**Background**

We rent out reception services to clinics and offices. We need a wheeled indoor reception robot with a touchscreen on its chest, a head that moves and arms that gesture. It greets visitors, reads their cards and leads them to a room. Our own technicians look after it on site. The maker is a small robot builder that buys in sheet work and machining. It has no budget for steel moulds, and two fitters build each robot with hand tools.

**Goals**

- 50 robots a year, mid-priced: cost matters, but so does a finished look.
- Drive at 1 m/s, climb 1:12 ramps and cross 8 mm door sills.
- Run for 8 hours on 24 V at an average of 55 W.
- Raise at least one arm to the horizontal. The arms carry nothing.
- Give way without damage when a visitor pulls an arm.

**Constraints**

- Height up to 1.5 m; mass up to 60 kg, so that two people can lift it.
- Pass a doorway with 800 mm clear width, and turn on the spot in a 1.1 m corridor.
- Everything that visitors touch or read on the screen lies between 700 and 1,200 mm above the floor.
- Nothing at foot height stands out ahead of the screen.
- The display mounts on VESA 100. Beside it go our card reader (98 x 147 x 30 mm) and our stripe reader (23 x 120 x 36 mm).
- Stay standing under a horizontal push of 100 N, 1 m above the floor, from any side.
- Press on a person with no more than 100 N if it touches one at low speed.
- Never drive off a step.
- An emergency stop to IEC 60947 within reach of staff.
- Dry, hard indoor floors. No cables in sight.

---

**A tall body on a base that must fit a corridor**

The door, the corridor and the push pull against each other, so I start with the footprint. Two driven wheels on one axle near the middle let the robot turn on the spot. With the axle at the tail, 220 mm further back, the card reader's lower corner would sweep a radius of about 630 mm, and a 1.1 m corridor would stop it. With the axle in the middle, that corner still sweeps the largest circle, but only about 0.91 m across.

The body stands on four 75 mm omni wheels in rigid forks, 204 mm ahead of the axle and 220 mm behind it. Swivelling castors would be cheaper. But with 25 mm of trail their contact can swing that far inward, which costs 8 N of push (320 N x 25 / 1,000), and I have none to spare.

Fixed drive wheels fail on the ramp. With its kink under the axle, the front castors stand 204 / 12 = 17 mm up, and the axle hangs 17 x 220 / 424 = 8.8 mm clear of the floor. So both drives ride on one steel cradle, hinged 112 mm ahead of the axle, which lets the wheels move about 10 mm each way. Two springs of 90 N, 64 mm behind the hinge, give 180 x 64 / 112 = 103 N at the tyres. The drives' own weight brings that to about 190 N.

On the ramp a 52 kg robot needs 42 N, and 26 N more to gain 0.5 m/s². That is 3.4 N m a wheel at 100 mm radius. Each 100 W gearmotor gives 7.5 N m, and 95 rpm makes 1.0 m/s. Its shaft drives a hollow axle in two 6004 bearings, so the gearbox carries no wheel load.

**Holding up a screen that hangs out in front**

The screen, readers and bracket weigh roughly 4 kg and hang 0.3 m ahead of the axle: 1.2 kg m. I put the 6.5 kg battery 0.176 m behind it, which gives back 1.1.

The chassis is 4.76 mm laser-cut steel. The motors and springs need notches in it, and a 19 mm aluminium bridge closes each side. Four posts carry a 6.35 mm steel deck, on which stand two 40 x 40 slotted aluminium columns, 732 mm long. A welded frame would do too, but it needs a jig, and every bracket its own drilled place. In the slots, nuts slide to where they are wanted, and one dowel through each column sets the height of the screen arms in front and the electronics tray behind. An aluminium crossbar ties the tops and carries shoulders and neck.

The display is a 15.6 inch unit on a bent steel VESA bracket. It leans back 19 degrees with its centre 911 mm up, which puts the picture between 819 and 1,003 mm. The readers lie within that span.

**Arms and a head that people will pull**

If the whole 1.4 kg of the upper arm hung at the elbow, 236 mm out, and the 0.3 kg forearm beyond it, a level arm would need 4.3 N m. The shoulder servo gives 3.2 N m, and a 24:48 gear pair brings that to about 6 after losses. Driving the shoulder directly would be simpler, but then every tug goes into the servo's teeth. So the gear is clamped between friction discs that slip at 10 N m, and a ring encoder on the shaft side still knows where the arm is. Dowels stop the arm 35 degrees back and 125 forward, so that slipping can't wind up the cable inside. The pinion has its own bearings, and an Oldham coupling passes it torque only.

The elbow servo, rated 2 N m, moves a forearm that needs less than 0.4, so it goes without a gear pair or clutch.

The head turns 60 degrees each way on two 6806 bearings, through a 3:1 gear pair. Nodding takes at most 1.9 kg x 9.81 x 0.039 m = 0.7 N m, against 2 rated. A self-locking worm holds the head without power, and its clamp slips at 4 N m.

**Fifty sets of covers**

Eleven different large covers can't pay for steel moulds at 50 robots a year. I have them vacuum formed in ABS, nominally 3 mm thick. That asks for one-sided shapes, so body and base split into front and rear halves at the axle plane, with 2 degrees of draft and 3 on the deep ones. Edges and openings are routed afterwards. Arm shells, head shell, lugs and guides are printed in nylon powder, where bosses and hollows cost no tool. Tinted windows, the visor and coloured rings are printed in resin. Flat plates are laser cut; gears, shafts and bearing housings are turned, hobbed or milled. Dowels and a reamed motor seat in the crossbar set the gear centres, so the fitters don't adjust them.

**Touching people, and steps**

Each bumper floats on sprung studs with 22 mm of stroke, and its switches open after 1.5 mm. At 0.15 m/s the robot needs about 6 mm of delay and 7 mm of braking. At the end of the stroke each spring gives 20 N: 40 N in front on two studs, 80 N behind on four. The robot goes faster only over floor that its depth camera has seen. A laser scanner looks out through a 25 mm gap between base and torso, and six ultrasonic sensors stand round the base. Eight drop sensors watch for steps.

A single stop button on the back would leave a visitor in front without one. So a second stands above the screen, on a yellow steel plate, and its contacts lie in series with the first one's. Either button cuts the motors through two relays in series and drops the spring brakes.

**Wiring, building and service**

Power rises through the left opening in the deck, data through the right. Cables reach the arms through 9 mm bores in shoulder shafts and elbow stems, and the head through the neck sleeve's 20 mm bore. The screen's leads pass one window in its back.

The fitters build upward: chassis with cradle and battery, deck with columns, base top and waist floor lowered over the columns, tray, screen arms, crossbar with its shoulders and neck drive, arms, wheels, covers, head, and the screen last. For service, four screws free the torso's back and open the way to computers, converters and the fuse block. Four more free the rear base cover, which encloses the battery.

**Check against the brief**

- Speed: met, 1.0 m/s. Ramp: met on the present base, with 8.8 mm of wheel travel needed and about 10 there. The larger base that the push calls for takes at least 17 x 397 / 601 = 11.2 mm, so its cradle must swing further.
- 8 mm sill: to be tested. From rest, the front castors carry 168 N and need about 132 N of push. The tyres grip 76 mm below the cradle's hinge and 112 mm behind it, so driving forward adds 76 / 112 = 0.68 of the push to their 190 N: 280 N, and a friction of 0.47. Backward it takes as much away: the rear castors need at least 119 N, and the tyres keep 109 N. So the robot must cross sills forward only, or the hinge must come lower.
- 8 hours: met by the pack at 55 W. That average isn't shown: computers, displays, scanner, depth camera, fans and lights are rated at 54 W together, before motors, brakes and converter losses. It must be measured, and loads cut if it is higher. The robot shuts down at a tenth of its charge, so a 20 Ah pack of 480 Wh would last only 7.9 hours even when new. To last 8 hours until it has aged to 80% of its capacity, the usual end of a pack's life, it must hold at least 55 x 8 / 0.9 / 0.8 = 611 Wh when new. The 26 Ah pack holds 624 Wh: 10.2 hours when new, 8.2 at the end.
- Height: met, 1.32 m of 1.5 m. Mass: met by estimate, 52 kg of 60 kg, to be weighed with the larger base.
- Doorway: met, 650 mm of 800 mm over the arms. Corridor: met, 0.91 m of 1.1 m with the arms down, but to be worked out again once the base grows.
- Touch heights (700 to 1,200 mm): met, 819 to 1,003 mm, and about 1,070 mm for the front stop button. Foot room: met; the front bumper ends 50 mm behind the screen's lower edge.
- VESA 100 and both readers: met, with M4 nuts 100 x 100 mm apart and the readers drawn at full size.
- Dry, hard floors: met, on rubber tyres and castors that carry about 8 kg each of 40 kg allowed.
- 100 N push: missed. Castors begin to lift at about 64 N forward (320 N x 204 mm, less the screen's pull, over 1,000 mm), 62 N backward (320 N x 220 mm, plus that pull, over 1,150 mm, as the held tyres take 0.68 N off the castors for each newton; forward this helps, and isn't counted) and 80 N sideways (320 N x 119 mm and 190 N x 220 mm, over 1,000 mm). Eight kilos of ballast would use up the whole mass allowance and still reach only 89 N sideways, so the castors must stand further out, in a larger base: sideways at least (100 - 190 x 0.22) / 320 = 0.182 m from the middle, and behind the axle at least 100 / (320 - 68) = 0.397 m. Forward, foot room leaves only 50 mm, so weight must also move aft, and the rear castors still further back with it; how far has to be worked out from the weighed mass, with corridor, ramp and sill.
- Contact force: met at the bumpers, about 80 N at the end of the stroke. Missed above them: the screen stands 50 mm further forward, meets a standing person first and has no touch switch; nor have the arms and wheel covers. Only the sensors guard them. All of these need soft contact strips that stop the drives and, once they have switched, still give by more than the 13 mm of delay and braking; their force is to be tested.
- One arm to the horizontal: met by the left, 100 degrees. The right stops at 40, because the card reader overhangs it.
- Pulled arm: not shown between the shoulder's stops. The clutch slips at 10 N m, which puts 10 x 24 / 48 = 5 N m on the servo, just its peak. It must be set lower, yet above the 4.3 N m of a level arm, and its scatter measured. A pull sideways or against the stops is to be tested, as is one that brings the right arm against the card reader at 42 degrees, and so is the elbow, which relies on its servo's current limit.
- Steps: to be tested. Braking within 7 mm takes 83 N and leaves 134 N on the tyres: a friction of 0.62. If they slip, the robot must creep more slowly.
- Emergency stop: reach met, 965 mm up on the back and about 1,070 mm up in front, both in the same circuit. The parts list names no standard, so the order must ask for IEC 60947-5-5.
- Hidden cables: met from the front. Missed from the side, where the leads of cameras, readers and front stop button run in the open behind the screen. A hood must close them in, clear of the depth camera's view and the right arm's swing.
- Price: not costed.

**Not yet in the model that follows**

- These hold up its release: larger base with more wheel travel, contact strips, hood behind the screen, lower clutch setting.

design.py (build123d, millimetres) builds the pieces and their assembly, and ends with product, the parts list, where each made piece names the folder of its shop programs. Its other words: bodies: what moves as one, the first standing still; joins: how the copies of a body hold; joints: a tree, each at 0 in the pose drawn; stops: copies that meet at the end of a range; couples: gears, screws, belts and cables; rolls: how it runs on the floor; springs: their two ends; cables: drawn only; order: each copy with the way it comes from, and how far; show: about six seconds of the product at work; along: threaded on before the wire is fixed; yearly: how many are made in a year; spec: the ratings, loads, sizes and flows of such a product; drives: what moves each axis; tools: tool points with their payload; unit: two parts of one bought reducer or screw. Part 1 of 6:

FILE: design.py
"""Reception robot with a chest touchscreen: two drive wheels, a head that turns and nods, two arms with shoulder and elbow."""

import functools
import math

from build123d import *

# The robot faces -y and its left is +x. The origin lies on the floor under the middle of the axle.

CUT, KEEP = Mode.SUBTRACT, Mode.INTERSECT
UP, DOWN, FRONT, BACK = (0, 0, 1), (0, 0, -1), (0, -1, 0), (0, 1, 0)
LEFT, RIGHT = (1, 0, 0), (-1, 0, 0)
SIDES = (1, -1)  # left, right

# ---------------------------------------------------------------- stock
PLATE, SHEET, ARM_SHEET, THIN_SHEET, BAR_PLATE, LINK_T = 4.76, 3.04, 2.66, 1.9, 6.35, 7.94
WALL, PRINT_WALL, ABS_SHEET = 3, 2.5, 4
BOND = 0.15  # adhesive between covers
SEAM = 0.3
LAP = WALL + BOND  # a cover that tucks under another
DRAFT, DEEP_DRAFT = 0.035, 0.052  # 2 degrees at the parting of formed covers, 3 on the deep ones

# ---------------------------------------------------------------- skins
# Rows: height, half width, depth to the front, depth to the back, fullness in front and behind (2 is an ellipse).
BASE = ((15, 205, 276, 362, 2.7, 3.7), (70, 212, 284, 375, 2.7, 3.7), (140, 213, 271, 375, 2.7, 3.7),
        (210, 207, 242, 357, 2.6, 3.6), (270, 196, 210, 321, 2.4, 3.2), (320, 179, 180, 272, 2.2, 2.8))
TORSO = ((340, 187, 177, 175, 2.1, 2.1), (420, 177, 163, 172, 2.1, 2.1), (520, 171, 160, 170, 2.1, 2.1),
         (620, 175, 184, 169, 2.1, 2.2), (740, 183, 221, 163, 2.1, 2.3), (860, 181, 216, 148, 2.3, 2.4),
         (980, 167, 178, 131, 2.8, 2.6), (1060, 149, 147, 114, 3.2, 2.8), (1110, 130, 131, 98, 3.4, 3))
HEAD_HALF = ((55, 83, 102, 96, 2.2, 2.2), (105, 71, 88, 82, 2.2, 2.2), (131, 60, 73, 69, 2.2, 2.2), (154, 43, 48, 46, 2.1, 2.1))
HEAD = (*((-r[0], *r[1:]) for r in HEAD_HALF[::-1]), (0, 87, 107, 101, 2.2, 2.2), *HEAD_HALF)  # rows run from ear to ear
# Arms: height from the joint, half width, half depth, outward drift.
UPPER_ARM = ((-178, 38, 40, 14), (-150, 41, 44, 12), (-110, 45, 49, 8), (-50, 50, 54, 3), (0, 54, 56, 0), (52, 54, 56, 0))
FOREARM = ((-240, 40, 42, 10), (-160, 45, 47, 7), (-90, 46, 48, 4), (-20, 42, 44, 1), (30, 38, 39, 0))
ARM_FULLNESS = 2.25
# Edges of the covers: angle round the body from the front, height.
HAND_OVER = 41  # up to this angle they are routed from the face, beyond it from the side
FRONT_HOOD_EDGE = ((-15, 135), (0, 134), (15, 135), (27, 138), (37, 144), (44, 154), (51, 171), (58, 195), (64, 219), (72, 246), (81, 264), (90, 270), (96, 268))
REAR_HOOD_EDGE = ((86, 269), (90, 270), (97, 263), (103, 249), (108, 234), (111, 238), (114, 262), (119, 281), (128, 282), (142, 277), (160, 273), (180, 272), (200, 273))
FRONT_BUMPER_EDGE = ((-16, 99), (0, 100), (16, 99), (29, 95), (40, 83), (48, 63), (54, 38), (58, 16))
FRONT_SKIRT_EDGE = ((-16, 101), (0, 102), (16, 101), (30, 97), (41, 88), (49, 73), (55, 52), (62, 14))
FRONT_LIGHT_LINE = ((-16, 86, 19), (0, 87, 19), (16, 86, 19), (30, 81, 17), (41, 72, 14), (49, 57, 11), (56, 36, 9), (61, 32, 9), (66, 32, 9))  # and its depth under the skin
REAR_BUMPER_EDGE = ((111, 150), (114, 180), (119, 193), (128, 193), (142, 189), (160, 186), (180, 185), (200, 186))

# ---------------------------------------------------------------- base
WHEEL_D, TYRE_W, TYRE_CROWN, TRACK = 200, 40, 7, 440
AXLE_Z = WHEEL_D / 2
RIM_D, RIM_W, WEB = 176, 32, 6
# Omni wheels in rigid forks have no trail and need no room to swivel, so they stand far out in the corners
CASTOR_H, CASTOR_D, CASTOR_W, CASTOR_PITCH, FORK_L, FORK_T, FORK_NUT = 88, 75, 28, 22, 36, 2.5, 4
CASTORS = ((96, -204), (-96, -204), (144, 220), (-144, 220))
CHASSIS_TOP = CASTOR_H + PLATE
CHASSIS_HALF, CHASSIS_FRONT, CHASSIS_SPINE, MOTOR_NOTCH = 157, -238, 18, (-34, 32)
# The body stands on its four castors. Both drives ride on one trailing cradle, whose springs press the tyres on the floor with 190 N,
# from 11 below it (the foot of a ramp, the front castors on a sill) to 10 above, where rubber pads stop it before a wheel cover can touch the floor
CRADLE_TOP, CRADLE_HALF, CRADLE_END, CRADLE_BAR, CRADLE_BAR_SCREWS = 68, 110.8, 46, 15.875, (80, 28, -28, -80)
CRADLE_DROOP, CRADLE_BUMP = 5.4, 5.2  # degrees
BUMP_PAD, BUMP_PADS = (12, 6), ((140, 39), (-140, 39))
HINGE_Y, HINGE_Z, HINGE_PIN, BUSH = -112, CRADLE_TOP + CRADLE_BAR / 2, (8, 28, 14), (8.05, 10.03, 12, 15, 1)  # bush: bore, outside, length, flange, its thickness
BRIDGE_X, BRIDGE_T, BRIDGE_ARCH, BRIDGE_TOP, BRIDGE_FEET = 112, 19.05, 143, 164, (-80, 55, 73)
PIVOT_BLOCK, PIVOT_PITCH = (38, 25.4), 25
SPRING_X, SPRING_Y = BRIDGE_X + BRIDGE_T / 2, -48
SPRING_WIRE, SPRING_D, SPRING_COILS, SPRING_FREE, SPRING_L = 2.5, 22, 9, 67, 52  # 90 N each as fitted
STOP_WASHER, SPRING_GUIDE = (22, 6.6, 2), (10, 6.4, 64)
SPRING_SEAT = CRADLE_TOP + SPRING_L + STOP_WASHER[2]
B6004, B6802, B6803, B6806, B688 = (20, 42, 12), (15, 24, 5), (17, 26, 5), (30, 42, 7), (8, 16, 5)  # ISO 15: bore, outside, width
SEAT_GRIP, SHAFT_GRIP, END_FLOAT = 0.02, 0.01, 0.2  # bearing seats are so much under size (N7), over size (k6), and deeper than their stack
SEAT_PLAY, SHAFT_PLAY = 0.01, 0.02  # where a bearing slides a long way to its place: bores so much over size (H7), shafts so much under (g6)
BLOCK_X, BLOCK_L, BLOCK_W, BLOCK_H = 186, 28, 84, 59  # drive block
BLOCK_RISE = AXLE_Z - CRADLE_TOP
BLOCK_BOLTS = [(u, v) for u in (24, -24) for v in (20, -20)]
BLOCK_FEET = [(u, w) for u in (35, -35) for w in (7, 21)]
GEARBOX_D, GEARBOX_PCD, GEARBOX_PILOT, GEARBOX_SHAFT, KEY = 52, 44, 30, 12, 4  # key to DIN 6885
AXLE_FLANGE, WHEEL_PCD, WHEEL_PILOT = 44, 37, 24  # the flange's face from the block's inner face
POST_D, DECK_TOP = 19.05, CHASSIS_TOP + 192
POSTS = [(x, y) for x in (100, -100) for y in (-95, 65)]
DECK_Z = DECK_TOP - BAR_PLATE
SPACERS = ((108, -45), (-108, -45), (70, 62), (-70, 62))
LOW_SPACER, SCAN_GAP = 26, 25
TOP_Z = DECK_TOP + LOW_SPACER
FLOOR_Z = TOP_Z + ABS_SHEET + SCAN_GAP
RISERS = ((22, -20), (-22, -20))  # cable ways through deck, base top and waist floor
SCANNER_Y, SCANNER_D, SCANNER_PITCH = -133, 50, 44
SKIRT_Z, SKIRT_TOP, HOOD_TOP = 22, 296, TOP_Z - SEAM
SKIRT_IN = LAP + WALL + BOND  # where lugs meet the skirt
BUMPER_OUT, BUMPER_STROKE = -10, 22  # proud of the hood's skin; its switches open after 1.5, which leaves the 20 in which the robot stops from creeping
REAR_STAND_OFF = 15  # the front bumper gives into an opening of its skirt, the rear one stands so much further off its own
# Each bumper floats on studs that slide along y in guides inside its skirt. A spring round each stud holds its washer on the lever of a switch: height, angle
FRONT_STUDS, REAR_STUDS = ((55, 16.5), (55, -16.5)), ((55, 157), (55, 203), (150, 155), (150, 205))
STUD_D, STUD_FOOT, STUD_SEAT, STUD_WASHER, FRONT_STUD_L, REAR_STUD_L = 8, (22, 9.5), 5, (30, 4.3, 1.2), 73, 51
FRONT_SEAT, REAR_SEAT, SKIRT_SEAT = (11.8, 170), (16.2, 170), (17.8, 120)  # faces that are bonded into the bumpers and the rear skirt: slant, radius
GUIDE_D, GUIDE_SLOT, GUIDE_BORE, GUIDE_SPIGOT, GUIDE_FLANGE, GUIDE_WEB, GUIDE_PAD_Z = 21, (12, 8.6), 10, 29, 37, 14, (104, 130)
BUMPER_WIRE, BUMPER_SPRING_D, BUMPER_COILS, BUMPER_SPRING_FREE, BUMPER_SPRING_L = 1.1, 15, 8, 46, 38  # 5 N each as fitted, 20 N at the end of the stroke
SWITCH, SWITCH_PITCH, SWITCH_LEVER, SWITCH_AT = (20, 10, 6.4), 9.5, 2.5, (2, 21.5)  # DIN 41635 B, its lever pressed home; the last is from the stud's axis
COVER_Z, COVER_R, COVER_X, COVER_FACE, COVER_FOOT = 120, 134, 160, 273, 20
COVER_RISE = COVER_Z - CHASSIS_TOP
COVER_THINNING = 0.35  # the formed sheet is thinnest on the face
ARCH_R = COVER_R + 2
RING_R, RING_W, RING_OPEN = 107, 7, 58
COVER_SCREW_X, COVER_SCREW_TURNS, BOW_FOOT_Y = 168, (0, 35, 145, 180), 120
SONAR_Z, SONAR_TURNS, SONAR_PITCH, SONAR_D, REAR_SONAR_Z = 117, (56, 30, 0, -30, -56), 26, 16.2, 214
SONAR_HOLE = SONAR_D + 2 * BOND
LIGHT_T, FRONT_LIGHT_H, REAR_LIGHT_H, FRONT_LIGHT_END, HANGER_TURN = 2, 20, 15, 56, 9.5
REAR_LEAD = (182, 194)  # to the light: height, angle
FRONT_LUG_TURN, REAR_LUG_TURN, SKIRT_SCREW_Z, SEAM_SCREW = 40.5, 142, CHASSIS_TOP + 7.5, (280, 97)  # the last is a height and an angle
BATTERY, BATTERY_Y, BATTERY_BOLTS = (260, 170, 100), 176, [(x, y) for x in (146, -146) for y in (22, -22)]  # aft, against the screen's weight; its rear bolts just clear the castors' forks
PACK_FUSE, PACK_LEAD_Z, POLE_PITCH = (8, 14, 28), 175, 7.2
# Drop sensors lead every wheel, whichever way the robot goes: four under the chassis (x, y, turn), one under each front guide and one in each wheel cover
DROP_SENSORS, COVER_SENSOR_Z = ((146, -198, 50), (-146, -198, -50), (143, 300, 98), (-143, 300, -98)), 40
DROP_SENSOR, DROP_LEAD = (14, 12, 5), 18
DRIVER, DRIVER_Y = (130, 56, 30), -63
POWER_BOARD, POWER_BOARD_Y, BODY_BOARD, BOARD_T, BOARD_LIFT = (116, 132), -159, (108, 100), 1.6, 8
POWER_PLUGS = {"battery": (-39, 56), "socket": (-14, 57), "dock": (2, 57), "servos": (20, 56), "drives": (38, 56), "logic": (-43, -43),
               "panel": (-30, -57), "guard": (-6.5, -58), "driver": (24, -58), "ground": (42, -57), "left brake": (49, -42), "right brake": (49, -28)}
BATTERY_PAD, PAD_ROOM = (240, 50, 3), 2
GROUND_SCREW, GROUND_WASHER, GROUND_LUG = (80, -140), (10, 5.3, 0.6), (10, 1, 22)  # on a spot that is masked bare; lug: width, thickness, reach
BODY_PLUGS = {"left arm": (-35, 43), "yaw motor": (-19, 44), "yaw encoder": (-7, 44), "neck": (9, 44), "right arm": (35, 43),
              "supply": (38, -43), "logic": (24, -44), "base": (6, -44), "guard": (-16, -44), "link": (-31, -44), "lights": (-41, -44)}
CARRIER, CARRIER_Y, CARRIER_Z, CARRIER_FOOT_Y, CARRIER_WALL = (110, 56), 378 + REAR_STAND_OFF, 125, 335, 8
CONTACT, CONTACT_X, CONTACT_PITCH, SOCKET_X = (60, 14), -17, 28, 35

# ---------------------------------------------------------------- torso
COLUMN, COLUMN_L, COLUMN_X, COLUMN_Y, SLOT, SLOT_LIP = 40, 732, 60, -65, 8.2, 4.3  # 40 x 40 profile, slot 8
CROSS_Z = DECK_TOP + COLUMN_L
CROSS_TOP, CROSS_WAY = CROSS_Z + BAR_PLATE, (66, 33)  # a cable way at each shoulder
TRAY_Y, TRAY_HALF, TRAY_BOLTS, TRAY_WAY_Z = COLUMN_Y + COLUMN / 2, 118, (400, 685, 935), 688
TRAY_WAY, COLUMN_DOWEL, COLUMN_DOWEL_PLAY = 30, (5, 50, COLUMN + 2), 0.2  # a dowel through each column sets the height of tray and screen
COMPUTER, COMPUTERS, COMPUTER_PITCH = (105, 140, 38), ((57, 775), (-57, 775)), (80, 110)
FAN, FAN_T, FAN_PITCH, FANS = 60, 15, 50, ((0, 895), (0, 435))
GUARD_WIRE, FAN_SLOTS = 1.6, (34, 50, 56, 50, 34)
BODY_BOARD_AT, FUSE_BLOCK, FUSE_BLOCK_AT = (-59, 618), (62, 50, 30), (-73, 447)
CONVERTER, CONVERTERS = (74, 74, 28), ((58, 520), (-58, 520))
SMALL_UNIT, AMPLIFIER_AT, HUB_AT = (76, 36, 18), (58, 648), (58, 596)
WAIST_Z, WAIST_TOP, CHEST_Z, CHEST_TOP = FLOOR_Z + ABS_SHEET + SEAM, 600, 575, 1103
WAIST_LUG, CHEST_LUG, LUG_SCREW_TURN = (430, LAP + WALL), (900, WALL), 114  # height, depth of the shell's inner face
BELLY_Z, BELLY, BELLY_RIM, TONGUE = 620, (88, 98), 17, 16
PANEL_HALF, PANEL_Z = 110, 985
SLIT, SLIT_Z, WINDOW, WINDOW_Z = (96, 13), 1091, (160, 28), 1052
SERVICE, SERVICE_Z, SERVICE_Y, BUTTON_X, PANEL_NUT = (136, 68), 965, 116, 46, 4
BUTTONS = {"Power switch": (BUTTON_X, 15), "Reset button": (BUTTON_X, -15), "Brake release": (-BUTTON_X, 0)}
VENT, VENT_PITCH, CHEST_VENT_Z, WAIST_VENT_Z = (110, 8.2), 16, 850, 405
# Shoulder deck: rise, inset, and how much it climbs toward the back.
DECK_ROWS = ((0, 0, 0), (7, 3, 0.02), (14, 9, 0.05), (19, 19, 0.075), (22, 35, 0.085), (23.5, 58, 0.09))
DECK_LEGS = ((26, -86), (-26, -86), (30, 38), (-30, 38))

# ---------------------------------------------------------------- screen
SCREEN, SCREEN_T, SCREEN_AT, SCREEN_LEAN = (404, 290), 25, (0, -298, 911), 19
ACTIVE, LCD, GLASS, GLASS_T, GLASS_UP = (344, 194), (364, 218), (385, 239), 2.5, 3
BEZEL_SCREWS = [(u, v) for u in (193, -193) for v in (95, -95)] + [(u, v) for u in (75, -75) for v in (133, -133)]
# Every lead plugs into the display's back, through one window
PORT_WINDOW, PORT, PORT_Z = 64, (13, 6, 4), -14
PORTS = {"reader": (-18, 9), "webcam": (-8, 21), "bezel camera": (8, 21), "stripe reader": (18, 9), "video": (0, -6), "supply": (-12, -18)}
BEZEL_CAMERA, BEZEL_CAMERA_AT = (7, 23), (0, 134)
VESA, BACK_T = 100, ARM_SHEET  # VESA MIS-D, M4
BRACKET_HALF, BRACKET_H, BRACKET_D = 80, 124, 54
SCREEN_BOLTS, ARM_BOLTS, ARM_H = ((-237, 874), (-237, 914)), (874, 914), 66
READER, READER_AT = (98, 147, 30), (-277, 4)
READER_LEAD, READER_WAY = (READER_AT[0], 52), 20  # above the right hand's sweep
STRIPE_READER, STRIPE_SCREWS = (23, 120, 36), ((170, 38), (170, -22))
WEBCAM, WEBCAM_AT = (94, 27, 24), (-35, 187)
# A depth camera hangs in the open behind the screen's lower edge, and looks out under it: it sees the floor from 0.4 m on, steps and table tops
FLOOR_CAMERA, FLOOR_CAMERA_AT, FLOOR_CAMERA_TILT, FLOOR_CAMERA_PITCH = (90, 25, 25), (0, -285, 762), 33, 45
STAND_W, STAND_WALL, STAND_SCREWS = 60, 4, ((39, -97), (-39, -97))
# The front stop button stands on a plate above the screen, its head level with the screen's face
STOP_AT, STOP_PLATE, STOP_SCREWS = (130, 172), (52, 118), ((116, 100), (144, 100))

# ---------------------------------------------------------------- arms
SHOULDER_X, SHOULDER_Y, SHOULDER_Z = 259, -37, 1058
ELBOW_X, ELBOW_Z, RIGHT_ELBOW = 273, 822, 38
ARM_DROP = SHOULDER_Z - ELBOW_Z
RISE = SHOULDER_Z - CROSS_TOP
MODULE, PINION_TEETH, SHOULDER_TEETH, YAW_TEETH, BACKLASH = 1, 24, 48, 72, 0.12
GEAR_W, PINION_W, PINION_HUB, MOTOR_SHAFT, MOTOR_KEY = 8, 10, (18, 8), 8, 3  # a DIN 6885 key, one size above that standard's for the shaft
HOUSING_X, HOUSING_L, HOUSING_W, HOUSING_LIP, RETAINER_PITCH = 128, 56, 36, 3, 28  # shoulder block
HOUSING_FEET = [(u, w) for u in (11, -11) for w in (10, 48)]
CLUTCH_D, COLLAR_NOSE, COLLAR_T, LINING, DISC_SPRING, NUT_H = 40, 16, 7, 1, 1.8, 8  # slips at about 10 N m
GEAR_X = HOUSING_X - COLLAR_NOSE - COLLAR_T - LINING - GEAR_W
NUT_X = GEAR_X - LINING - SHEET - DISC_SPRING
SHAFT_END, FLANGE_X, FLANGE_D, FLANGE_PCD, SHAFT_BORE, HUB_BORE = 79, 206, 36, 27, 9, 14
KEYWAY, KEYWAY_FLOOR, CLUTCH_TAB, RING_ENCODER, MAGNET_BORE, MAGNET_GAP = 4.2, 6.5, 3.8, (38, 27, 5), 20, 0.5
# Two dowels in the shaft's flange meet one in the block, 35 degrees back and 125 forward, when a visitor turns the arm
SHOULDER_STOPS, BLOCK_DOWEL, BLOCK_DOWEL_R, SHAFT_DOWEL, SHAFT_DOWEL_X = (-35, 125), (8, 28, 16), 23, (6, 18, 10), 191  # dowels: diameter, length, depth
DOWEL_GRIP = 0.03
BIG_SERVO, BIG_SERVO_AXIS, SERVO_FACE, SERVO_COLLAR = (33.5, 58.5, 44), 44.75, 65, 12  # width, length, thickness; its axis from the tail
SERVO_UP = BIG_SERVO_AXIS - RISE
SERVO_BACK = math.sqrt((MODULE * (PINION_TEETH + SHOULDER_TEETH) / 2) ** 2 - SERVO_UP ** 2)
SERVO_FEET = [(u, w) for u in (10, -10) for w in (-8, -36)]
# The shoulder's pinion runs in its own two bearings, between two cheeks; an Oldham coupling passes it the servo's torque, and no side force back
CHEEK_GAP, CHEEK_T, CHEEK_R, CHEEK_FOOT, CHEEK_SCREWS, CHEEK_DOWELS = 14, 8, 15.2, (-3, 32), (9.5, 19.5), (2, 27)
JOURNAL_END, COUPLING, COUPLING_KEY, KEY_DEPTH = 12, (20, 22, 8), 6, 1.8  # coupling: diameter, length, depth of each bore
# Two dowels in the crossbar place each housing and cheek, and so set the centres of its gears: the first enters a round socket, the second a slot
SOCKET_DEPTH, SOCKET_SLOT, SOCKET_MOUTH = 6.5, 0.6, 1.2  # slot and countersink are so much larger than the dowel
CROSS_DOWEL, HOUSING_DOWELS, YAW_DOWEL_TURNS, YAW_PILOT = (4, 12), ((11, 19), (-11, 39)), (50, 130), (22, 2)
STUB_HALF, STUB_END, STUB_BOTTOM, STUB_SPLIT, STUB_SCREWS, CUP_SCREW_X = 34, 203, 1009, 1056, ((176, 26), (176, -26)), 164
KNUCKLE_R, KNUCKLE_FLAT, STEM_R, STEM_FLAT, STEM_TOP, STEM_BORE, STEM_SCREWS = 31, 20, 14, 12, 113, 9, (81, 101)
SMALL_SERVO, SMALL_SERVO_NOSE, HORN_X, HORN_PCD = (28.5, 46.5, 34), 11.25, 22, 16
SMALL_SERVO_SCREWS, SMALL_SERVO_SEAT = [(x, z) for x in (6, -6) for z in (-4, 20)], 17.5  # in the side of its case
SERVO_TAIL, SERVO_SOCKET, PLUG_WINDOW = SMALL_SERVO[1] - SMALL_SERVO_NOSE, (6.5, 5.5, 4), (15, 18)  # its two-row plug, 6 x 5, passes shaft and stem
LINK_X = ELBOW_X - STEM_FLAT - LINK_T
ARM_SCREW_Y, ARM_SCREW_Z, TRIM = 21, (-62, -122), (9, 104)
FOREARM_SCREWS, FOREARM_SPLIT, FOREARM_BOSS_Y = (-80, -155), 3, -2  # the upper screw goes in from the inner side, the lower from the outer
PALM_AT, PALM_TILT, PALM_RING = (-15, 0, -194), 29, 3

# ---------------------------------------------------------------- neck and head
NECK_Y, PITCH_Z, HEAD_UP = -42, 1192, 39
YAW_HOUSING, YAW_LIP, YAW_PCD, YAW_STOP, YAW_PIN, YAW_PIN_R = (58, 52), 4, 50, 65, (6, 24), 28
YAW_CENTRES = MODULE * (PINION_TEETH + YAW_TEETH) / 2
YAW_GEAR_DROP, YAW_MOTOR_PCD, ENCODER_T = 24.5, 28, 7
SLEEVE_CLIP_T, SLEEVE_GROOVE = 1.5, 28.6  # DIN 471, 30 mm
SLEEVE_D, SLEEVE_STEP, SLEEVE_BORE, SLEEVE_PCD = 33, 34, 20, 26.5
YOKE_DOWEL = (3, 10, 6)  # the yoke lies on the sleeve, metal on metal, and two dowels carry the yaw torque
COLLAR_R, NECK_R, COLLAR_FLOOR = 62, 30, 3
YOKE, YOKE_L, YOKE_WALL, YOKE_DROP = 50.8, 32, 6.35, 32  # 2 inch channel
SLEEVE_TOP = PITCH_Z - YOKE_DROP - CROSS_TOP
YOKE_TOP, COLLAR_SCREWS = YOKE - YOKE_DROP, [(s * (YOKE - YOKE_WALL) / 2, 0) for s in SIDES]
PIN_D, PIN_ENDS, PIN_HEAD, PIN_RELIEF, PIN_SCREWS = 7.99, (-42, 40), (9.4, 5), (7.4, 1.1), (34, -34)  # it slides in and out of the nod
WORM_X, WORM_Y, WORM_RATIO, WORM_HUB, WORM_SCREW_Z, PITCH_MOTOR_PCD, ENCODER_PITCH = YOKE / 2 - YOKE_WALL - 8, 22, 30, 11, 13, 17, 24
WORM_TOP, WORM_SPIGOT, WORM_CASE_SCREWS, WORM_SIDE_SCREWS = 20, 2, ((WORM_X, -11), (WORM_X, 37)), ((12, 13.5), (-12, 13.5))
CLAMP_HUB, CLAMP_X, CLAMP_Z, CLAMP_SEAT, RING_HUB, RING_SCREW_Z = 20, -1.5, 6.2, 4, 5, 8.5  # the worm wheel's clamp is set to slip at 4 N m
CAP_X, CAP_END, CAP_SPIGOT, EAR_D, SPEAKER_D = 131, 153, 84, 76, 50
HEAD_BOSSES = [(x, HEAD_UP + z) for x in (98, -98) for z in (26, -26)]
FACE_DISPLAY, FACE_DISPLAY_AT, FRAME_TOP = (160, 62, 6), (0, -54, 46), 91
MIC_RING, MIC_Y, MIC_SEAT, MIC_DUCT, GASKET_T = (42, 16, 4), 24, 113, 4, 1  # each microphone has a sealed duct of its own through the shell
EAR_GROOVE, EAR_SLOT, EAR_SLOT_PITCH, CAP_BORE, CAP_MOUTH = 54, (4, 30), 12, CAP_SPIGOT - 5, CAP_X - 6
CAMERA, CAMERA_AT, CAMERA_TILT = (68, 15), (0, -78, HEAD_UP + 63), 35

CORE = {2.5: (2.05, 0.45), 3: (2.5, 0.5), 4: (3.3, 0.7), 5: (4.2, 0.8), 6: (5, 1), 8: (6.8, 1.25), 10: (8.5, 1.5)}  # tap drill, pitch
CLEAR = {2.5: 2.9, 3: 3.4, 4: 4.5, 5: 5.5, 6: 6.6, 8: 9, 10: 10.5}  # ISO 273


# ================================================================ features
def at(origin, z=UP, x=None):
    return Plane(origin, x_dir=x, z_dir=z).location if x else Plane(origin, z_dir=z).location


def outward(side, x, y, z):
    """A frame on a lateral axis: its z points out of that side, its y up."""
    return at((side * x, y, z), (side, 0, 0), (0, side, 0))


def circle_of(d, count=4, start=45):
    return [(d / 2 * math.cos(a), d / 2 * math.sin(a)) for a in (math.radians(start + 360 * k / count) for k in range(count))]


def grid_of(w, h):
    return [(u * w / 2, v * h / 2) for u in SIDES for v in SIDES]


def outline(corners):
    """A face through corners (x, y) or (x, y, radius)."""
    runs = []
    for before, corner, after in zip(corners[-1:] + corners[:-1], corners, corners[1:] + corners[:1]):
        p = Vector(*corner[:2])
        a, b = (Vector(*before[:2]) - p).normalized(), (Vector(*after[:2]) - p).normalized()
        half, r = math.radians(a.get_angle(b)) / 2, corner[2] if len(corner) > 2 else 0
        runs.append((p + a * (r / math.tan(half)), p + (a + b).normalized() * (r / math.sin(half) - r), p + b * (r / math.tan(half))) if r else (p,))
    edges = []
    for run, following in zip(runs, runs[1:] + runs[:1]):
        edges += [Edge.make_three_point_arc(*run)] if len(run) > 1 else []
        edges += [Edge.make_line(run[-1], following[0])] if (run[-1] - following[0]).length > 1e-6 else []
    return facing_up(Face(Wire(edges)))


def facing_up(face):
    return face if face.normal_at().Z > 0 else -face


def mirrored(half):
    return half + [(-c[0], *c[1:]) for c in half[::-1]]


def oblong(w, h, r=0, x=0, y=0):
    return outline([(x + u * w / 2, y + v * h / 2, r) for u, v in ((1, -1), (1, 1), (-1, 1), (-1, -1))])


def disc(d, x=0, y=0):
    return Face(Wire.make_circle(d / 2, Plane((x, y, 0))))


def oval(a, b, y=0):
    return Face(Wire([Edge.make_ellipse(a, b, Plane((0, y, 0)))]))


def prism(face, low, high, plane=Plane.XY):
    return Solid.extrude(plane.offset(low) * face, plane.z_dir * (high - low))


def pad(face, low, high, plane=Plane.XY, mode=Mode.ADD):
    add(prism(face, low, high, plane), mode=mode)


def block(x, y, z, r=0, mode=Mode.ADD):
    pad(oblong(abs(x[1] - x[0]), abs(y[1] - y[0]), r, sum(x) / 2, sum(y) / 2), *z, mode=mode)


def peg(d, start, along, length):
    return Solid.make_cylinder(d / 2, length, Plane(start, z_dir=along))


def rod(d, start, along, length, mode=Mode.ADD):
    add(peg(d, start, along, length), mode=mode)


def bores(d, places, low, high):
    add([peg(d, (x, y, low), UP, high - low) for x, y in places], mode=CUT)


def spun(profile):
    """A solid about z from points (r, z); a third number is the radius of the arc that leads to a point."""
    edges = [RadiusArc(a[:2], b[:2], b[2], mode=Mode.PRIVATE).edge() if len(b) > 2 else Edge.make_line(a[:2], b[:2]) for a, b in zip(profile, profile[1:] + profile[:1])]
    return Solid.revolve(Plane.XZ * Face(Wire(edges)), 360, Axis.Z)


def turned(profile, mode=Mode.ADD):
    with BuildLine():
        solid = spun(profile)
    add(solid, mode=mode)


def bore_line(d, low, high, edge=0.3):
    """Closes a turned profile from its upper face to its lower one: a bore with a lead-in at each end."""
    return [(d / 2 + edge, high), (d / 2, high - edge), (d / 2, low + edge), (d / 2 + edge, low)]


def eased_bore(d, low, high):
    turned([(0, low), (0, high), *bore_line(d, low, high)], CUT)


def tube(outside, inside, length, edge=0.3):
    r = outside / 2
    return [(r - edge, 0), (r, edge), (r, length - edge), (r - edge, length), *bore_line(inside, 0, length, edge)]


def hole(d, start, along, depth, **more):
    return {"at": tuple(start), "along": tuple(along), "d": d, "depth": depth, **more}


def tap(size, start, along, depth, through=False):
    core, pitch = CORE[size]
    return hole(core, start, along, depth + (3 * pitch + (core if through else 0)), tap=size, tap_depth=depth + (2 * pitch if through else 0))


def taps(size, places, thickness):
    return [tap(size, (x, y, thickness), DOWN, thickness, True) for x, y in places]


def holes(d, places, thickness):
    return [hole(d, (x, y, thickness), DOWN, thickness + d / 2) for x, y in places]


def drill(listed):
    """Drilled, reamed, tapped and countersunk holes; threads are drawn at their major diameter."""
    for h in listed:
        start, way = Vector(h["at"]), Vector(h["along"]).normalized()
        cutters = [peg(h.get("ream", h["d"]), start - way, way, h["depth"] + 1)]
        if "tap" in h:
            cutters.append(peg(h["tap"], start - way, way, h["tap_depth"] + 1))
        if "countersink" in h:
            cutters.append(Solid.make_cone(h["countersink"] / 2, 0, h["countersink"] / 2, Plane(start, z_dir=way)))
        for cutter in cutters:
            add(cutter, mode=CUT)


def strip(line, t, radius):
    """The section of bent sheet: line is its right-hand face, the metal lies to the left, radius is inside the bends."""
    points = [Vector(*p) for p in line]
    ways = [(b - a).normalized() for a, b in zip(points, points[1:])]
    lefts = [Vector(-w.Y, w.X) for w in ways]
    one, other = [line[0]], [tuple(points[0] + lefts[0] * t)[:2]]
    for p, a, b, m, n in zip(points[1:], ways, ways[1:], lefts, lefts[1:]):
        turns_left = a.cross(b).Z > 0
        one.append((p.X, p.Y, radius + t * turns_left))
        other.append((*tuple(p + (m + n) * t)[:2], radius + t * (not turns_left)))
    return outline(one + [line[-1], tuple(points[-1] + lefts[-1] * t)[:2]] + other[::-1])


def teeth(count):
    """A spur gear's outline, 20 degree involute, with a tooth on +x."""
    pitch, angle = MODULE * count / 2, math.radians(20)
    base, root, tip = pitch * math.cos(angle), pitch - 1.25 * MODULE, pitch + MODULE
    involute = lambda a: math.tan(a) - a
    half = lambda r: (math.pi * MODULE / 2 - BACKLASH) / (2 * pitch) + involute(angle) - involute(math.acos(min(base / r, 1)))
    polar = lambda r, a: (r * math.cos(a), r * math.sin(a))
    edges, step = [], 2 * math.pi / count
    for k in range(count):
        rising, falling = ([polar(r, k * step + way * half(r)) for r in (root, pitch, tip)[::-way]] for way in (-1, 1))
        edges += [Edge.make_three_point_arc(*rising), Edge.make_line(rising[-1], falling[0]), Edge.make_three_point_arc(*falling),
                  Edge.make_line(falling[-1], polar(root, (k + 1) * step - half(root)))]
    return Face(Wire(edges))


# ================================================================ skins
@functools.cache
def curvatures(rows):
    zs, out = [r[0] for r in rows], []
    for column in zip(*(r[1:] for r in rows)):
        m, u = [0.0] * len(zs), [0.0] * len(zs)
        for i in range(1, len(zs) - 1):
            share = (zs[i] - zs[i - 1]) / (zs[i + 1] - zs[i - 1])
            pivot = share * m[i - 1] + 2
            kink = (column[i + 1] - column[i]) / (zs[i + 1] - zs[i]) - (column[i] - column[i - 1]) / (zs[i] - zs[i - 1])
            m[i], u[i] = (share - 1) / pivot, (6 * kink / (zs[i + 1] - zs[i - 1]) - share * u[i - 1]) / pivot
        for i in range(len(zs) - 2, -1, -1):
            m[i] = m[i] * m[i + 1] + u[i]
        out.append(m)
    return out


def row_at(rows, z):
    """The sizes between the rows, on a cubic spline."""
    k = max(0, min(len(rows) - 2, sum(r[0] <= z for r in rows) - 1))
    h = rows[k + 1][0] - rows[k][0]
    t = (z - rows[k][0]) / h
    return [(1 - t) * p + t * q + (((1 - t) ** 3 - 1 + t) * m[k] + (t ** 3 - t) * m[k + 1]) * h * h / 6 for p, q, m in zip(rows[k][1:], rows[k + 1][1:], curvatures(rows))]


def round_about(half, depth, fullness, turn):
    s, c = math.sin(math.radians(turn)), math.cos(math.radians(turn))
    r = (abs(s) ** fullness + abs(c) ** fullness) ** (-1 / fullness)
    return half * r * s, -depth * r * c


def spot(rows, z, turn):
    half, front, back, full_front, full_back = row_at(rows, z)
    x, y = round_about(half, *((front, full_front) if math.cos(math.radians(turn)) > 0 else (back, full_back)), turn)
    return Vector(x * (1 - (DEEP_DRAFT if rows is BASE and y > 0 else DRAFT) * abs(y) / half), y, z)


def normal(rows, z, turn):
    return (spot(rows, z, turn + 0.1) - spot(rows, z, turn - 0.1)).cross(spot(rows, z + 0.1, turn) - spot(rows, z - 0.1, turn)).normalized()


def skin(rows, z, turn, inset=0):
    """The point at that height and angle, so deep under the skin."""
    n = normal(rows, z, turn)
    return spot(rows, z, turn) - Vector(n.X, n.Y) * (inset / (n.X ** 2 + n.Y ** 2))


def steps(low, high, most, least=3):
    count = max(least, math.ceil(abs(high - low) / most))
    return [low + (high - low) * k / count for k in range(count + 1)]


def curve(points):
    return Edge.make_spline(points, parameters=list(range(len(points))))


def ring(points):
    return Wire([Edge.make_spline(points, periodic=True, parameters=list(range(len(points) + 1)))])


FRONT_HALF, REAR_HALF = (-90, 90), (90, 270)


def rim(rows, z, turns, inset):
    points = [skin(rows, z, turn, inset) for turn in steps(*turns, 7.5, 4)]
    if turns in (FRONT_HALF, REAR_HALF):
        for k in (0, -1):
            points[k] = Vector(points[k].X, SEAM * (1 if turns == REAR_HALF else -1), z)
    return points


@functools.cache
def layer(rows, low, high, turns, outer, inner=None):
    """What lies between two depths under the skin, from one angle to another; without an inner depth, all of it."""
    sections = []
    for z in steps(low, high, 15 if rows == HEAD else 28):
        a = rim(rows, z, turns, outer)
        if inner is None:
            sections.append(Wire([curve(a), Edge.make_line(a[-1], a[0])]))
        else:
            b = rim(rows, z, turns, inner)[::-1]
            sections.append(Wire([curve(a), Edge.make_line(a[-1], b[0]), curve(b), Edge.make_line(b[-1], a[0])]))
    return Solid.make_loft(sections)


def waistline(rows, z, inset):
    return facing_up(Face(ring([Vector(p.X, p.Y) for p in (skin(rows, z, turn, inset) for turn in range(5, 360, 10))])))


def past_edge(edge, turns, seen, far, inset):
    """What is trimmed off beyond a cover's edge as far as the height far, seen along y (x, z) or along x (y, z)."""
    centre = 180 if edge[0][0] > 0 else 0
    points = []
    for turn in steps(*turns, 1):
        off = abs(turn - centre)
        z = row_at(edge, centre + off * (-1 if centre else 1))[0]
        run_out = max(0, (off - HAND_OVER) * (1 if seen == "y" else -1)) ** 2 / 5  # into what the other cut takes
        points.append(skin(BASE, z + math.copysign(run_out, far - z), turn, inset))
    points = [Vector(p.X if seen == "y" else p.Y, p.Z) for p in points]
    spread = 1.3 * (seen == "x")
    a, b = (Vector(p.X + way * spread * abs(far - p.Y), far) for p, way in ((points[-1], 1), (points[0], -1)))
    return facing_up(Face(Wire([curve(points), Edge.make_line(points[-1], a), Edge.make_line(a, b), Edge.make_line(b, points[0])])))


def trim(from_face=(), from_side=()):
    """Routed edges and openings: along y, then along x."""
    for face in from_face:
        pad(face, -450, 450, Plane.XZ, CUT)
    for face in from_side:
        pad(face, -300, 300, Plane.YZ, CUT)


@functools.cache
def limb(rows, inset, bottom, top=0):
    """An arm's body, closed by domes of those depths."""
    def sizes(z):
        half, depth, drift = row_at(rows, z)
        beyond = max((rows[0][0] + bottom - z) / (bottom - inset), (z - rows[-1][0] + top) / (top - inset) if top else 0, 0)
        share = math.sqrt(max(1 - beyond ** 2, 0))
        return (half - inset) * share, (depth - inset) * share, drift, 2 + (ARM_FULLNESS - 2) * share ** 4
    heights = steps(rows[0][0] + inset + 0.15, rows[-1][0] - (inset + 0.15 if top else -inset), 0.05)
    run = [0]
    for a, b in zip(heights, heights[1:]):
        run.append(run[-1] + math.hypot(b - a, sizes(b)[0] - sizes(a)[0]))
    sections = []
    for goal in steps(0, run[-1], 13):
        z = heights[min(range(len(run)), key=lambda k: abs(run[k] - goal))]
        half, depth, drift, full = sizes(z)
        sections.append(ring([Vector(*round_about(half, depth, full, turn), z) + Vector(drift, 0) for turn in range(140, 500, 20)]))
    return Solid.make_loft(sections)


def half_space(origin, way):
    return prism(oblong(900, 900), 0, 450, Plane(origin, z_dir=way))


def mirror_of(shape):
    with BuildPart() as part:
        add(shape.mirror(Plane.YZ))
    return part.part


# ================================================================ base covers: vacuum formed ABS
ARCH = disc(2 * ARCH_R, 0, COVER_Z)
CHARGE_WINDOW, BUMPER_WINDOW = (oblong(CARRIER[0] + 2 * gap, CARRIER[1] + 2 * gap, 8 + gap, 0, CARRIER_Z) for gap in (1, 3))
REAR_LEAD_HOLE = disc(8.1, skin(BASE, *REAR_LEAD, LAP).X, REAR_LEAD[0])


def stud_place(z, turn):
    """On the bumper's inner face: its z points the way that the bumper gives, its x the way that this face leans."""
    way = -normal(BASE, z, turn)
    return at(skin(BASE, z, turn, BUMPER_OUT + WALL + BOND) + Vector(0, REAR_STAND_OFF * (way.Y < 0)), (0, way.Y, 0), (way.X, 0, way.Z))


GUIDE_HOLES = [disc(GUIDE_SPIGOT + 0.4, p.X, p.Z) for p in (stud_place(*stud).position for stud in REAR_STUDS)]
FRONT_SKIRT_CUTS = dict(from_face=[outline(mirrored([(125, 170, 25), (100, 330)])), past_edge(FRONT_SKIRT_EDGE, (-45, 45), "y", 0, LAP)],
                        from_side=[ARCH, past_edge(FRONT_SKIRT_EDGE, (37, 62), "x", 0, LAP)])
REAR_SKIRT_CUTS = dict(from_face=[CHARGE_WINDOW, REAR_LEAD_HOLE, *GUIDE_HOLES, *(disc(SONAR_HOLE, s * SONAR_PITCH / 2, REAR_SONAR_Z) for s in SIDES)], from_side=[ARCH])
FRONT_HOOD_CUTS = dict(from_face=[past_edge(FRONT_HOOD_EDGE, (-45, 45), "y", 110, WALL / 2)], from_side=[past_edge(FRONT_HOOD_EDGE, (37, 95), "x", 110, WALL / 2)])
REAR_HOOD_CUTS = dict(from_face=[past_edge(REAR_HOOD_EDGE, (135, 225), "y", 210, WALL / 2)], from_side=[past_edge(REAR_HOOD_EDGE, (86, 143), "x", 210, WALL / 2)])
FRONT_BUMPER_CUTS = dict(from_face=[past_edge(FRONT_BUMPER_EDGE, (-45, 45), "y", 125, BUMPER_OUT)], from_side=[past_edge(FRONT_BUMPER_EDGE, (37, 58), "x", 125, BUMPER_OUT)])
REAR_BUMPER_CUTS = dict(from_face=[past_edge(REAR_BUMPER_EDGE, (135, 225), "y", 220, BUMPER_OUT), BUMPER_WINDOW], from_side=[past_edge(REAR_BUMPER_EDGE, (111, 143), "x", 220, BUMPER_OUT)])
# Each formed cover: skin, lower and upper height, which half, depth of its outer face.
FRONT_SKIRT, REAR_SKIRT = ((BASE, SKIRT_Z, SKIRT_TOP, half, LAP) for half in (FRONT_HALF, REAR_HALF))
FRONT_HOOD, REAR_HOOD = (BASE, 125, HOOD_TOP, FRONT_HALF, 0), (BASE, 222, HOOD_TOP, REAR_HALF, 0)
FRONT_BUMPER, REAR_BUMPER = (BASE, SKIRT_Z + 3, 108, FRONT_HALF, BUMPER_OUT), (BASE, SKIRT_Z + 3, 203, REAR_HALF, BUMPER_OUT)


def formed(cover):
    return layer(*cover, cover[-1] + WALL)


def sonar_place(turn):
    way = normal(BASE, SONAR_Z, turn)
    return at(spot(BASE, SONAR_Z, turn) - way * (LAP + 0.5), way, Vector(UP).cross(way))


SONAR_HOLES = [hole(SONAR_HOLE, p.origin + p.x_dir * (s * SONAR_PITCH / 2) + p.z_dir * 0.5, -p.z_dir, 11) for p in (Plane(sonar_place(t)) for t in SONAR_TURNS) for s in SIDES]


def base_screw(z, turn, inset):
    """A screw that bears on a base cover's outer face: its place and its way out."""
    way = normal(BASE, z, turn)
    return spot(BASE, z, turn) - way * inset, way


def screw_holes(z, turn, inset):
    return [hole(4, p, -way, 6) for p, way in (base_screw(z, s * turn, inset) for s in SIDES)]


FRONT_SKIRT_HOLES = SONAR_HOLES + screw_holes(SKIRT_SCREW_Z, FRONT_LUG_TURN, LAP)
REAR_SKIRT_HOLES = screw_holes(SKIRT_SCREW_Z, REAR_LUG_TURN, LAP) + screw_holes(*SEAM_SCREW, LAP)
REAR_HOOD_HOLES = screw_holes(*SEAM_SCREW, 0)
REAR_BUMPER_HOLES = [hole(9, p + (way * way.Y - Vector(BACK)) * REAR_STAND_OFF, -way, 8) for p, way in (base_screw(SKIRT_SCREW_Z, s * REAR_LUG_TURN, BUMPER_OUT) for s in SIDES)]


def make_front_skirt():
    with BuildPart() as part:
        add(formed(FRONT_SKIRT))
        trim(**FRONT_SKIRT_CUTS)
        drill(FRONT_SKIRT_HOLES)
    return part.part


def make_rear_skirt():
    with BuildPart() as part:
        add(formed(REAR_SKIRT))
        trim(**REAR_SKIRT_CUTS)  # charging window and rear sonar
        drill(REAR_SKIRT_HOLES)
    return part.part


def make_front_hood():
    with BuildPart() as part:
        add(formed(FRONT_HOOD))
        trim(**FRONT_HOOD_CUTS)
    return part.part


def make_rear_hood():
    with BuildPart() as part:
        add(formed(REAR_HOOD))
        trim(**REAR_HOOD_CUTS)
        drill(REAR_HOOD_HOLES)
    return part.part


def make_front_bumper():
    with BuildPart() as part:
        add(formed(FRONT_BUMPER))
        trim(**FRONT_BUMPER_CUTS)
        add(half_space(skin(BASE, 32, 55, BUMPER_OUT), BACK), mode=CUT)  # its tips
    return part.part


def make_rear_bumper():
    with BuildPart() as part:
        add(formed(REAR_BUMPER))
        trim(**REAR_BUMPER_CUTS)
        add(half_space(skin(BASE, 170, 113, BUMPER_OUT), FRONT), mode=CUT)  # it ends behind the wheel covers
        drill(REAR_BUMPER_HOLES)  # for the driver
    return part.part


def band(line, turns, thick, high):
    """Follows a line on the skirt, or at a depth of its own: it lies outside that line, or inside if its thickness is negative."""
    centre, sections = 180 if line[0][0] > 0 else 0, []
    for turn in steps(*turns, 3):
        z, depth = [*row_at(line, centre + abs(turn - centre) * (-1 if centre else 1)), LAP][:2]
        way = normal(BASE, z, turn)
        plane = Plane(spot(BASE, z, turn) - way * (depth - BOND * (thick > 0) - thick / 2), x_dir=way, z_dir=Vector(UP).cross(way))
        sections.append((plane * oblong(abs(thick), high)).outer_wire())
    return Solid.make_loft(sections)


def make_front_light():
    with BuildPart() as part:  # lies behind the bumper's stroke, and shines out between bumper and skirt
        add(band(FRONT_LIGHT_LINE, (-FRONT_LIGHT_END, FRONT_LIGHT_END), LIGHT_T, FRONT_LIGHT_H))
    return part.part


def make_rear_light():
    with BuildPart() as part:  # lies on the skirt, clear of the bumper's stroke, and looks over the bumper's edge
        add(band(REAR_BUMPER_EDGE, (115, 245), LIGHT_T, REAR_LIGHT_H))
    return part.part


def carrier_place(side):
    """Its x runs from the middle of the front light to that end."""
    start, end = (skin(BASE, z, side * turn, depth) for turn, z, depth in (FRONT_LIGHT_LINE[1], FRONT_LIGHT_LINE[-1]))
    return at(start, (end - start).cross(Vector(UP)), end - start)


def light_carrier(side):
    (end, z, depth), frame = FRONT_LIGHT_LINE[-1], Plane(carrier_place(side))
    low, hanger, (hanger_z, hanger_in) = GUIDE_PAD_Z[0], side * HANGER_TURN, row_at(FRONT_LIGHT_LINE, HANGER_TURN)
    with BuildPart() as part:  # bonded into the skirt by a hanger near the middle and a pad at the end
        add(frame.to_local_coords(band(FRONT_LIGHT_LINE, sorted((side * 0.2, side * end)), -PRINT_WALL, FRONT_LIGHT_H)))
        add(frame.to_local_coords(layer(BASE, z - 8, z + 8, (side * (end - 3) - 2, side * (end - 3) + 2), SKIRT_IN, depth + 1)))
        add(frame.to_local_coords(layer(BASE, low, low + 12, (hanger - 2, hanger + 2), SKIRT_IN, hanger_in + 3)))
        add(frame.to_local_coords(layer(BASE, hanger_z, low + 6, (hanger - 1.5, hanger + 1.5), hanger_in + 1, hanger_in + 6)))
    return part.part


def make_light_carrier_left():
    return light_carrier(1)


def make_light_carrier_right():
    return light_carrier(-1)


GUIDE_MOUTH, GUIDE_SEAT, SPRING_POCKET = STUD_FOOT[1] + BUMPER_STROKE, STUD_SEAT + BUMPER_SPRING_L, BUMPER_SPRING_D + 1.5


def inside_of(z, slant, radius):
    """What lies behind a cover's hollow face, which crosses a stud's axis at z."""
    return Pos(0, 0, z) * Rot(0, slant, 0) * Solid.make_sphere(radius, Plane((0, 0, radius), x_dir=UP, z_dir=BACK))


def bumper_stud(length, face):
    with BuildPart() as part:  # bonded to the bumper; its foot holds the spring, and meets the guide at the end of the stroke
        rod(STUD_FOOT[0], (0, 0, STUD_FOOT[1]), DOWN, 2 * STUD_FOOT[1])
        add(inside_of(0, *face), mode=KEEP)
        bores(SPRING_POCKET, [(0, 0)], STUD_SEAT, STUD_FOOT[1])
        turned([(0, STUD_SEAT), (STUD_D / 2 + 1.5, STUD_SEAT), (STUD_D / 2, STUD_SEAT + 1.5), (STUD_D / 2, length - 0.5), (STUD_D / 2 - 0.5, length), (0, length)])
        bores(2.8, [(0, 0)], length - 12, length)
    return part.part


def make_front_bumper_stud():
    return bumper_stud(FRONT_STUD_L, FRONT_SEAT)


def make_bumper_stud():
    return bumper_stud(REAR_STUD_L, REAR_SEAT)


SWITCH_SCREWS = [(s * SWITCH_PITCH / 2, -2) for s in SIDES]


def switch_place(end):
    """On the fin of a guide that ends at that height, with its lever under the stud's washer."""
    return at((*SWITCH_AT, end - SWITCH_LEVER - SWITCH[1] / 2), RIGHT, FRONT)


def guide_tube(end, bore):
    """A cup for the spring, the stud's bore behind it, and a fin for the switch."""
    x, y = SWITCH_AT
    rod(GUIDE_D, (0, 0, GUIDE_MOUTH), UP, end - GUIDE_MOUTH)
    block((x, x + 8), (0, y + SWITCH[0] / 2), (end - 15, end - 1))
    bores(SPRING_POCKET, [(0, 0)], GUIDE_MOUTH, GUIDE_SEAT)
    pad(bore, GUIDE_SEAT, end, mode=CUT)
    for u, v in SWITCH_SCREWS:
        pad(disc(1.7, u, v), -8, 0, Plane(switch_place(end)), CUT)

def make_rear_guide():
    skirt = REAR_STAND_OFF + (LAP - BUMPER_OUT) / math.cos(math.radians(SKIRT_SEAT[0])) + BOND
    with BuildPart() as part:  # its spigot enters a hole of the skirt, and its flange is bonded behind it
        rod(GUIDE_FLANGE, (0, 0, 0), UP, REAR_STUD_L - 13)
        add(inside_of(skirt, *SKIRT_SEAT), mode=KEEP)
        add(peg(GUIDE_SPIGOT, (0, 0, 0), UP, REAR_STUD_L - 14) & inside_of(skirt - WALL, *SKIRT_SEAT))
        bores(STUD_FOOT[0] + 3, [(0, 0)], 0, GUIDE_MOUTH)
        guide_tube(REAR_STUD_L, disc(GUIDE_BORE))
    return part.part


FRONT_GUIDES = {side: at(stud_place(*stud).position, BACK, RIGHT) for side, stud in zip(SIDES, FRONT_STUDS)}
GUIDE_SENSOR = at((0, -GUIDE_D / 2 - 0.5, GUIDE_MOUTH + DROP_SENSOR[1] / 2), FRONT, LEFT)


def front_guide(side):
    (z, turn), frame = FRONT_STUDS[side < 0], Plane(FRONT_GUIDES[side])
    (low, high), edge, neck = GUIDE_PAD_Z, CHASSIS_FRONT - SEAM, CHASSIS_FRONT - 13
    back, jaws = CHASSIS_FRONT + 9, (CASTOR_H - SEAM, CHASSIS_TOP + SEAM)
    nose = skin(BASE, low, turn, SKIRT_IN + 4).Y
    web = outline([(neck, z), (back, z), (back, jaws[0] - 1), (back - 2, jaws[0]), (edge, jaws[0]), (edge, jaws[1]), (back - 2, jaws[1]), (back, jaws[1] + 1),
                   (back, low, 6), (neck, low + 14, 6), (nose + 1, low + 14), (nose, low + 1), (neck, low + 1, 2)])
    with BuildPart() as part:  # its pad is bonded into the skirt; its jaws slide over the chassis, which takes the bumper's force
        add(frame.to_local_coords(layer(BASE, low, high, (turn - 4, turn + 4), SKIRT_IN, SKIRT_IN + 7)))
        add(frame.to_local_coords(prism(web, frame.origin.X - GUIDE_WEB / 2, frame.origin.X + GUIDE_WEB / 2, Plane.YZ)))
        pad(oblong(DROP_SENSOR[0] + 18, DROP_SENSOR[1], 2), -9, 0, Plane(GUIDE_SENSOR))
        for u, v in unit_ears(DROP_SENSOR):
            pad(disc(2.3, u, v), -9, 0, Plane(GUIDE_SENSOR), CUT)
        guide_tube(FRONT_STUD_L, oblong(*GUIDE_SLOT, 4.2))  # wide, so that one end of the bumper can give alone
    return part.part


def make_front_guide_left():
    return front_guide(1)


def make_front_guide_right():
    return front_guide(-1)


def coil_room(outside, wire, length):
    with BuildPart() as part:  # the room that a spring's coils take
        rod(outside, (0, 0, 0), UP, length)
        bores(outside - 2 * wire, [(0, 0)], 0, length)
    return part.part


def make_bumper_spring():
    return coil_room(BUMPER_SPRING_D, BUMPER_WIRE, BUMPER_SPRING_L)


def lug_screw(turn):
    p = skin(BASE, CHASSIS_TOP, turn, 34)
    return round(p.X), round(p.Y)


def skirt_lug(turn):
    """Stays on the chassis; the skirt is screwed to it from outside."""
    head, way = base_screw(SKIRT_SCREW_Z, turn, LAP)
    with BuildPart() as part:
        add(layer(BASE, CHASSIS_TOP, CHASSIS_TOP + 13.5, (turn - 3, turn + 3), SKIRT_IN, 43))
        bores(3.3, [lug_screw(turn)], CHASSIS_TOP, CHASSIS_TOP + 14)
        rod(2.8, head, -way, 18, CUT)
    return part.part


@functools.cache
def make_front_lug_left():
    return skirt_lug(FRONT_LUG_TURN)


def make_front_lug_right():
    return mirror_of(make_front_lug_left())


@functools.cache
def make_rear_lug_left():
    return skirt_lug(REAR_LUG_TURN)


def make_rear_lug_right():
    return mirror_of(make_rear_lug_left())


@functools.cache
def make_base_lug_left():
    z, turn = SEAM_SCREW
    head, way = base_screw(z, turn, 0)
    with BuildPart() as part:  # bonded into the front skirt; its tail takes the rear cover's screw
        for turns in ((80, 90), (90, turn + 3)):
            add(layer(BASE, z - 10, z + 10, turns, SKIRT_IN, SKIRT_IN + 13))
        rod(2.8, head, -way, 22, CUT)
    return part.part


def make_base_lug_right():
    return mirror_of(make_base_lug_left())


def cover_section(inset, low=COVER_X):
    """The wheel cover about its axis: a drafted drum, a cone and a flat face."""
    start = COVER_R - inset - DEEP_DRAFT * (low - COVER_X)
    return outline([(0, low), (start, low), (COVER_R - inset - DEEP_DRAFT * 70, COVER_X + 70, 80 - inset),
                    (RING_R + 5 - inset * 0.62, COVER_FACE - inset, 8 - inset), (0, COVER_FACE - inset)])


COVER_SCREW_R = COVER_R - DEEP_DRAFT * (COVER_SCREW_X - COVER_X)
COVER_SCREW_WAYS = [Vector(LEFT).rotate(Axis.Z, turn) for turn in COVER_SCREW_TURNS]
COVER_HOLES = [hole(4, way * COVER_SCREW_R + Vector(0, 0, COVER_SCREW_X), -way, 6) for way in COVER_SCREW_WAYS]


def make_wheel_cover():
    with BuildPart() as part:
        revolve(Plane.XZ * cover_section(0), Axis.Z)
        revolve(Plane.XZ * Pos(0, COVER_THINNING) * cover_section(WALL, COVER_X - 1), Axis.Z, mode=CUT)
        add(half_space((0, COVER_FOOT - COVER_Z, COVER_X), FRONT), mode=CUT)
        drill(COVER_HOLES)
    return part.part


def make_wheel_ring():
    with BuildPart() as part:
        pad(disc(2 * RING_R), 0, ABS_SHEET)
        add(half_space((0, COVER_FOOT - COVER_Z, 0), FRONT), mode=CUT)
        block((-RING_OPEN / 2, RING_OPEN / 2), (-RING_R, 0), (0, ABS_SHEET), mode=CUT)  # it runs out at the cover's foot
        bores(2 * (RING_R - RING_W), [(0, 0)], 0, ABS_SHEET)
    return part.part


def make_wheel_cap():
    r = RING_R - RING_W - SEAM
    with BuildPart() as part:
        turned([(r - 9, 0), (r, 0), (r, 3.5), (r - 1, 4.5), (0, 8, -1400), (0, 5.5), (r - 9, 2.5, 1400)])
    return part.part


BOW_SCREWS = [(s * BOW_FOOT_Y, COVER_SCREW_X + u) for s in SIDES for u in (-27.5, -17.5)]


def make_cover_bow():
    reach = COVER_SCREW_R - WALL - 0.4
    with BuildPart() as part:  # about the wheel cover's axis; carries that cover
        pad(disc(2 * reach - 3), COVER_SCREW_X - 6, COVER_SCREW_X + 6)
        bores(2 * reach - 23, [(0, 0)], COVER_SCREW_X - 6, COVER_SCREW_X + 6)
        add(half_space((0, -6, COVER_SCREW_X), FRONT), mode=CUT)
        for s in SIDES:
            block((s * (BOW_FOOT_Y - 8), s * (BOW_FOOT_Y + 8)), (-COVER_RISE, 8), (COVER_SCREW_X - 33, COVER_SCREW_X - 11), 2)
            block((s * (BOW_FOOT_Y - 8), s * (BOW_FOOT_Y + 8)), (-6, 8), (COVER_SCREW_X - 14, COVER_SCREW_X - 3), 2)
        for way in COVER_SCREW_WAYS:
            rod(9, way * reach + Vector(0, 0, COVER_SCREW_X), -way, 4)
            rod(2.8, way * reach + Vector(0, 0, COVER_SCREW_X), -way, 13, CUT)
        for x, z in BOW_SCREWS:
            rod(3.3, (x, -COVER_RISE, z), BACK, 14, CUT)
    return part.part


def column_ways():
    for s in SIDES:
        block((s * COLUMN_X - 21, s * COLUMN_X + 21), (COLUMN_Y - 21, COLUMN_Y + 21), (0, ABS_SHEET), 1, CUT)
    bores(22, RISERS, 0, ABS_SHEET)
    bores(CLEAR[5], SPACERS, 0, ABS_SHEET)


def make_base_top():
    with BuildPart() as part:
        pad(waistline(BASE, TOP_Z, 1), 0, ABS_SHEET)
        bores(SCANNER_D + 4, [(0, SCANNER_Y)], 0, ABS_SHEET)
        column_ways()
    return part.part


def make_waist_floor():
    with BuildPart() as part:
        pad(waistline(TORSO, WAIST_Z, LAP + 1.5), 0, ABS_SHEET)
        column_ways()
    return part.part
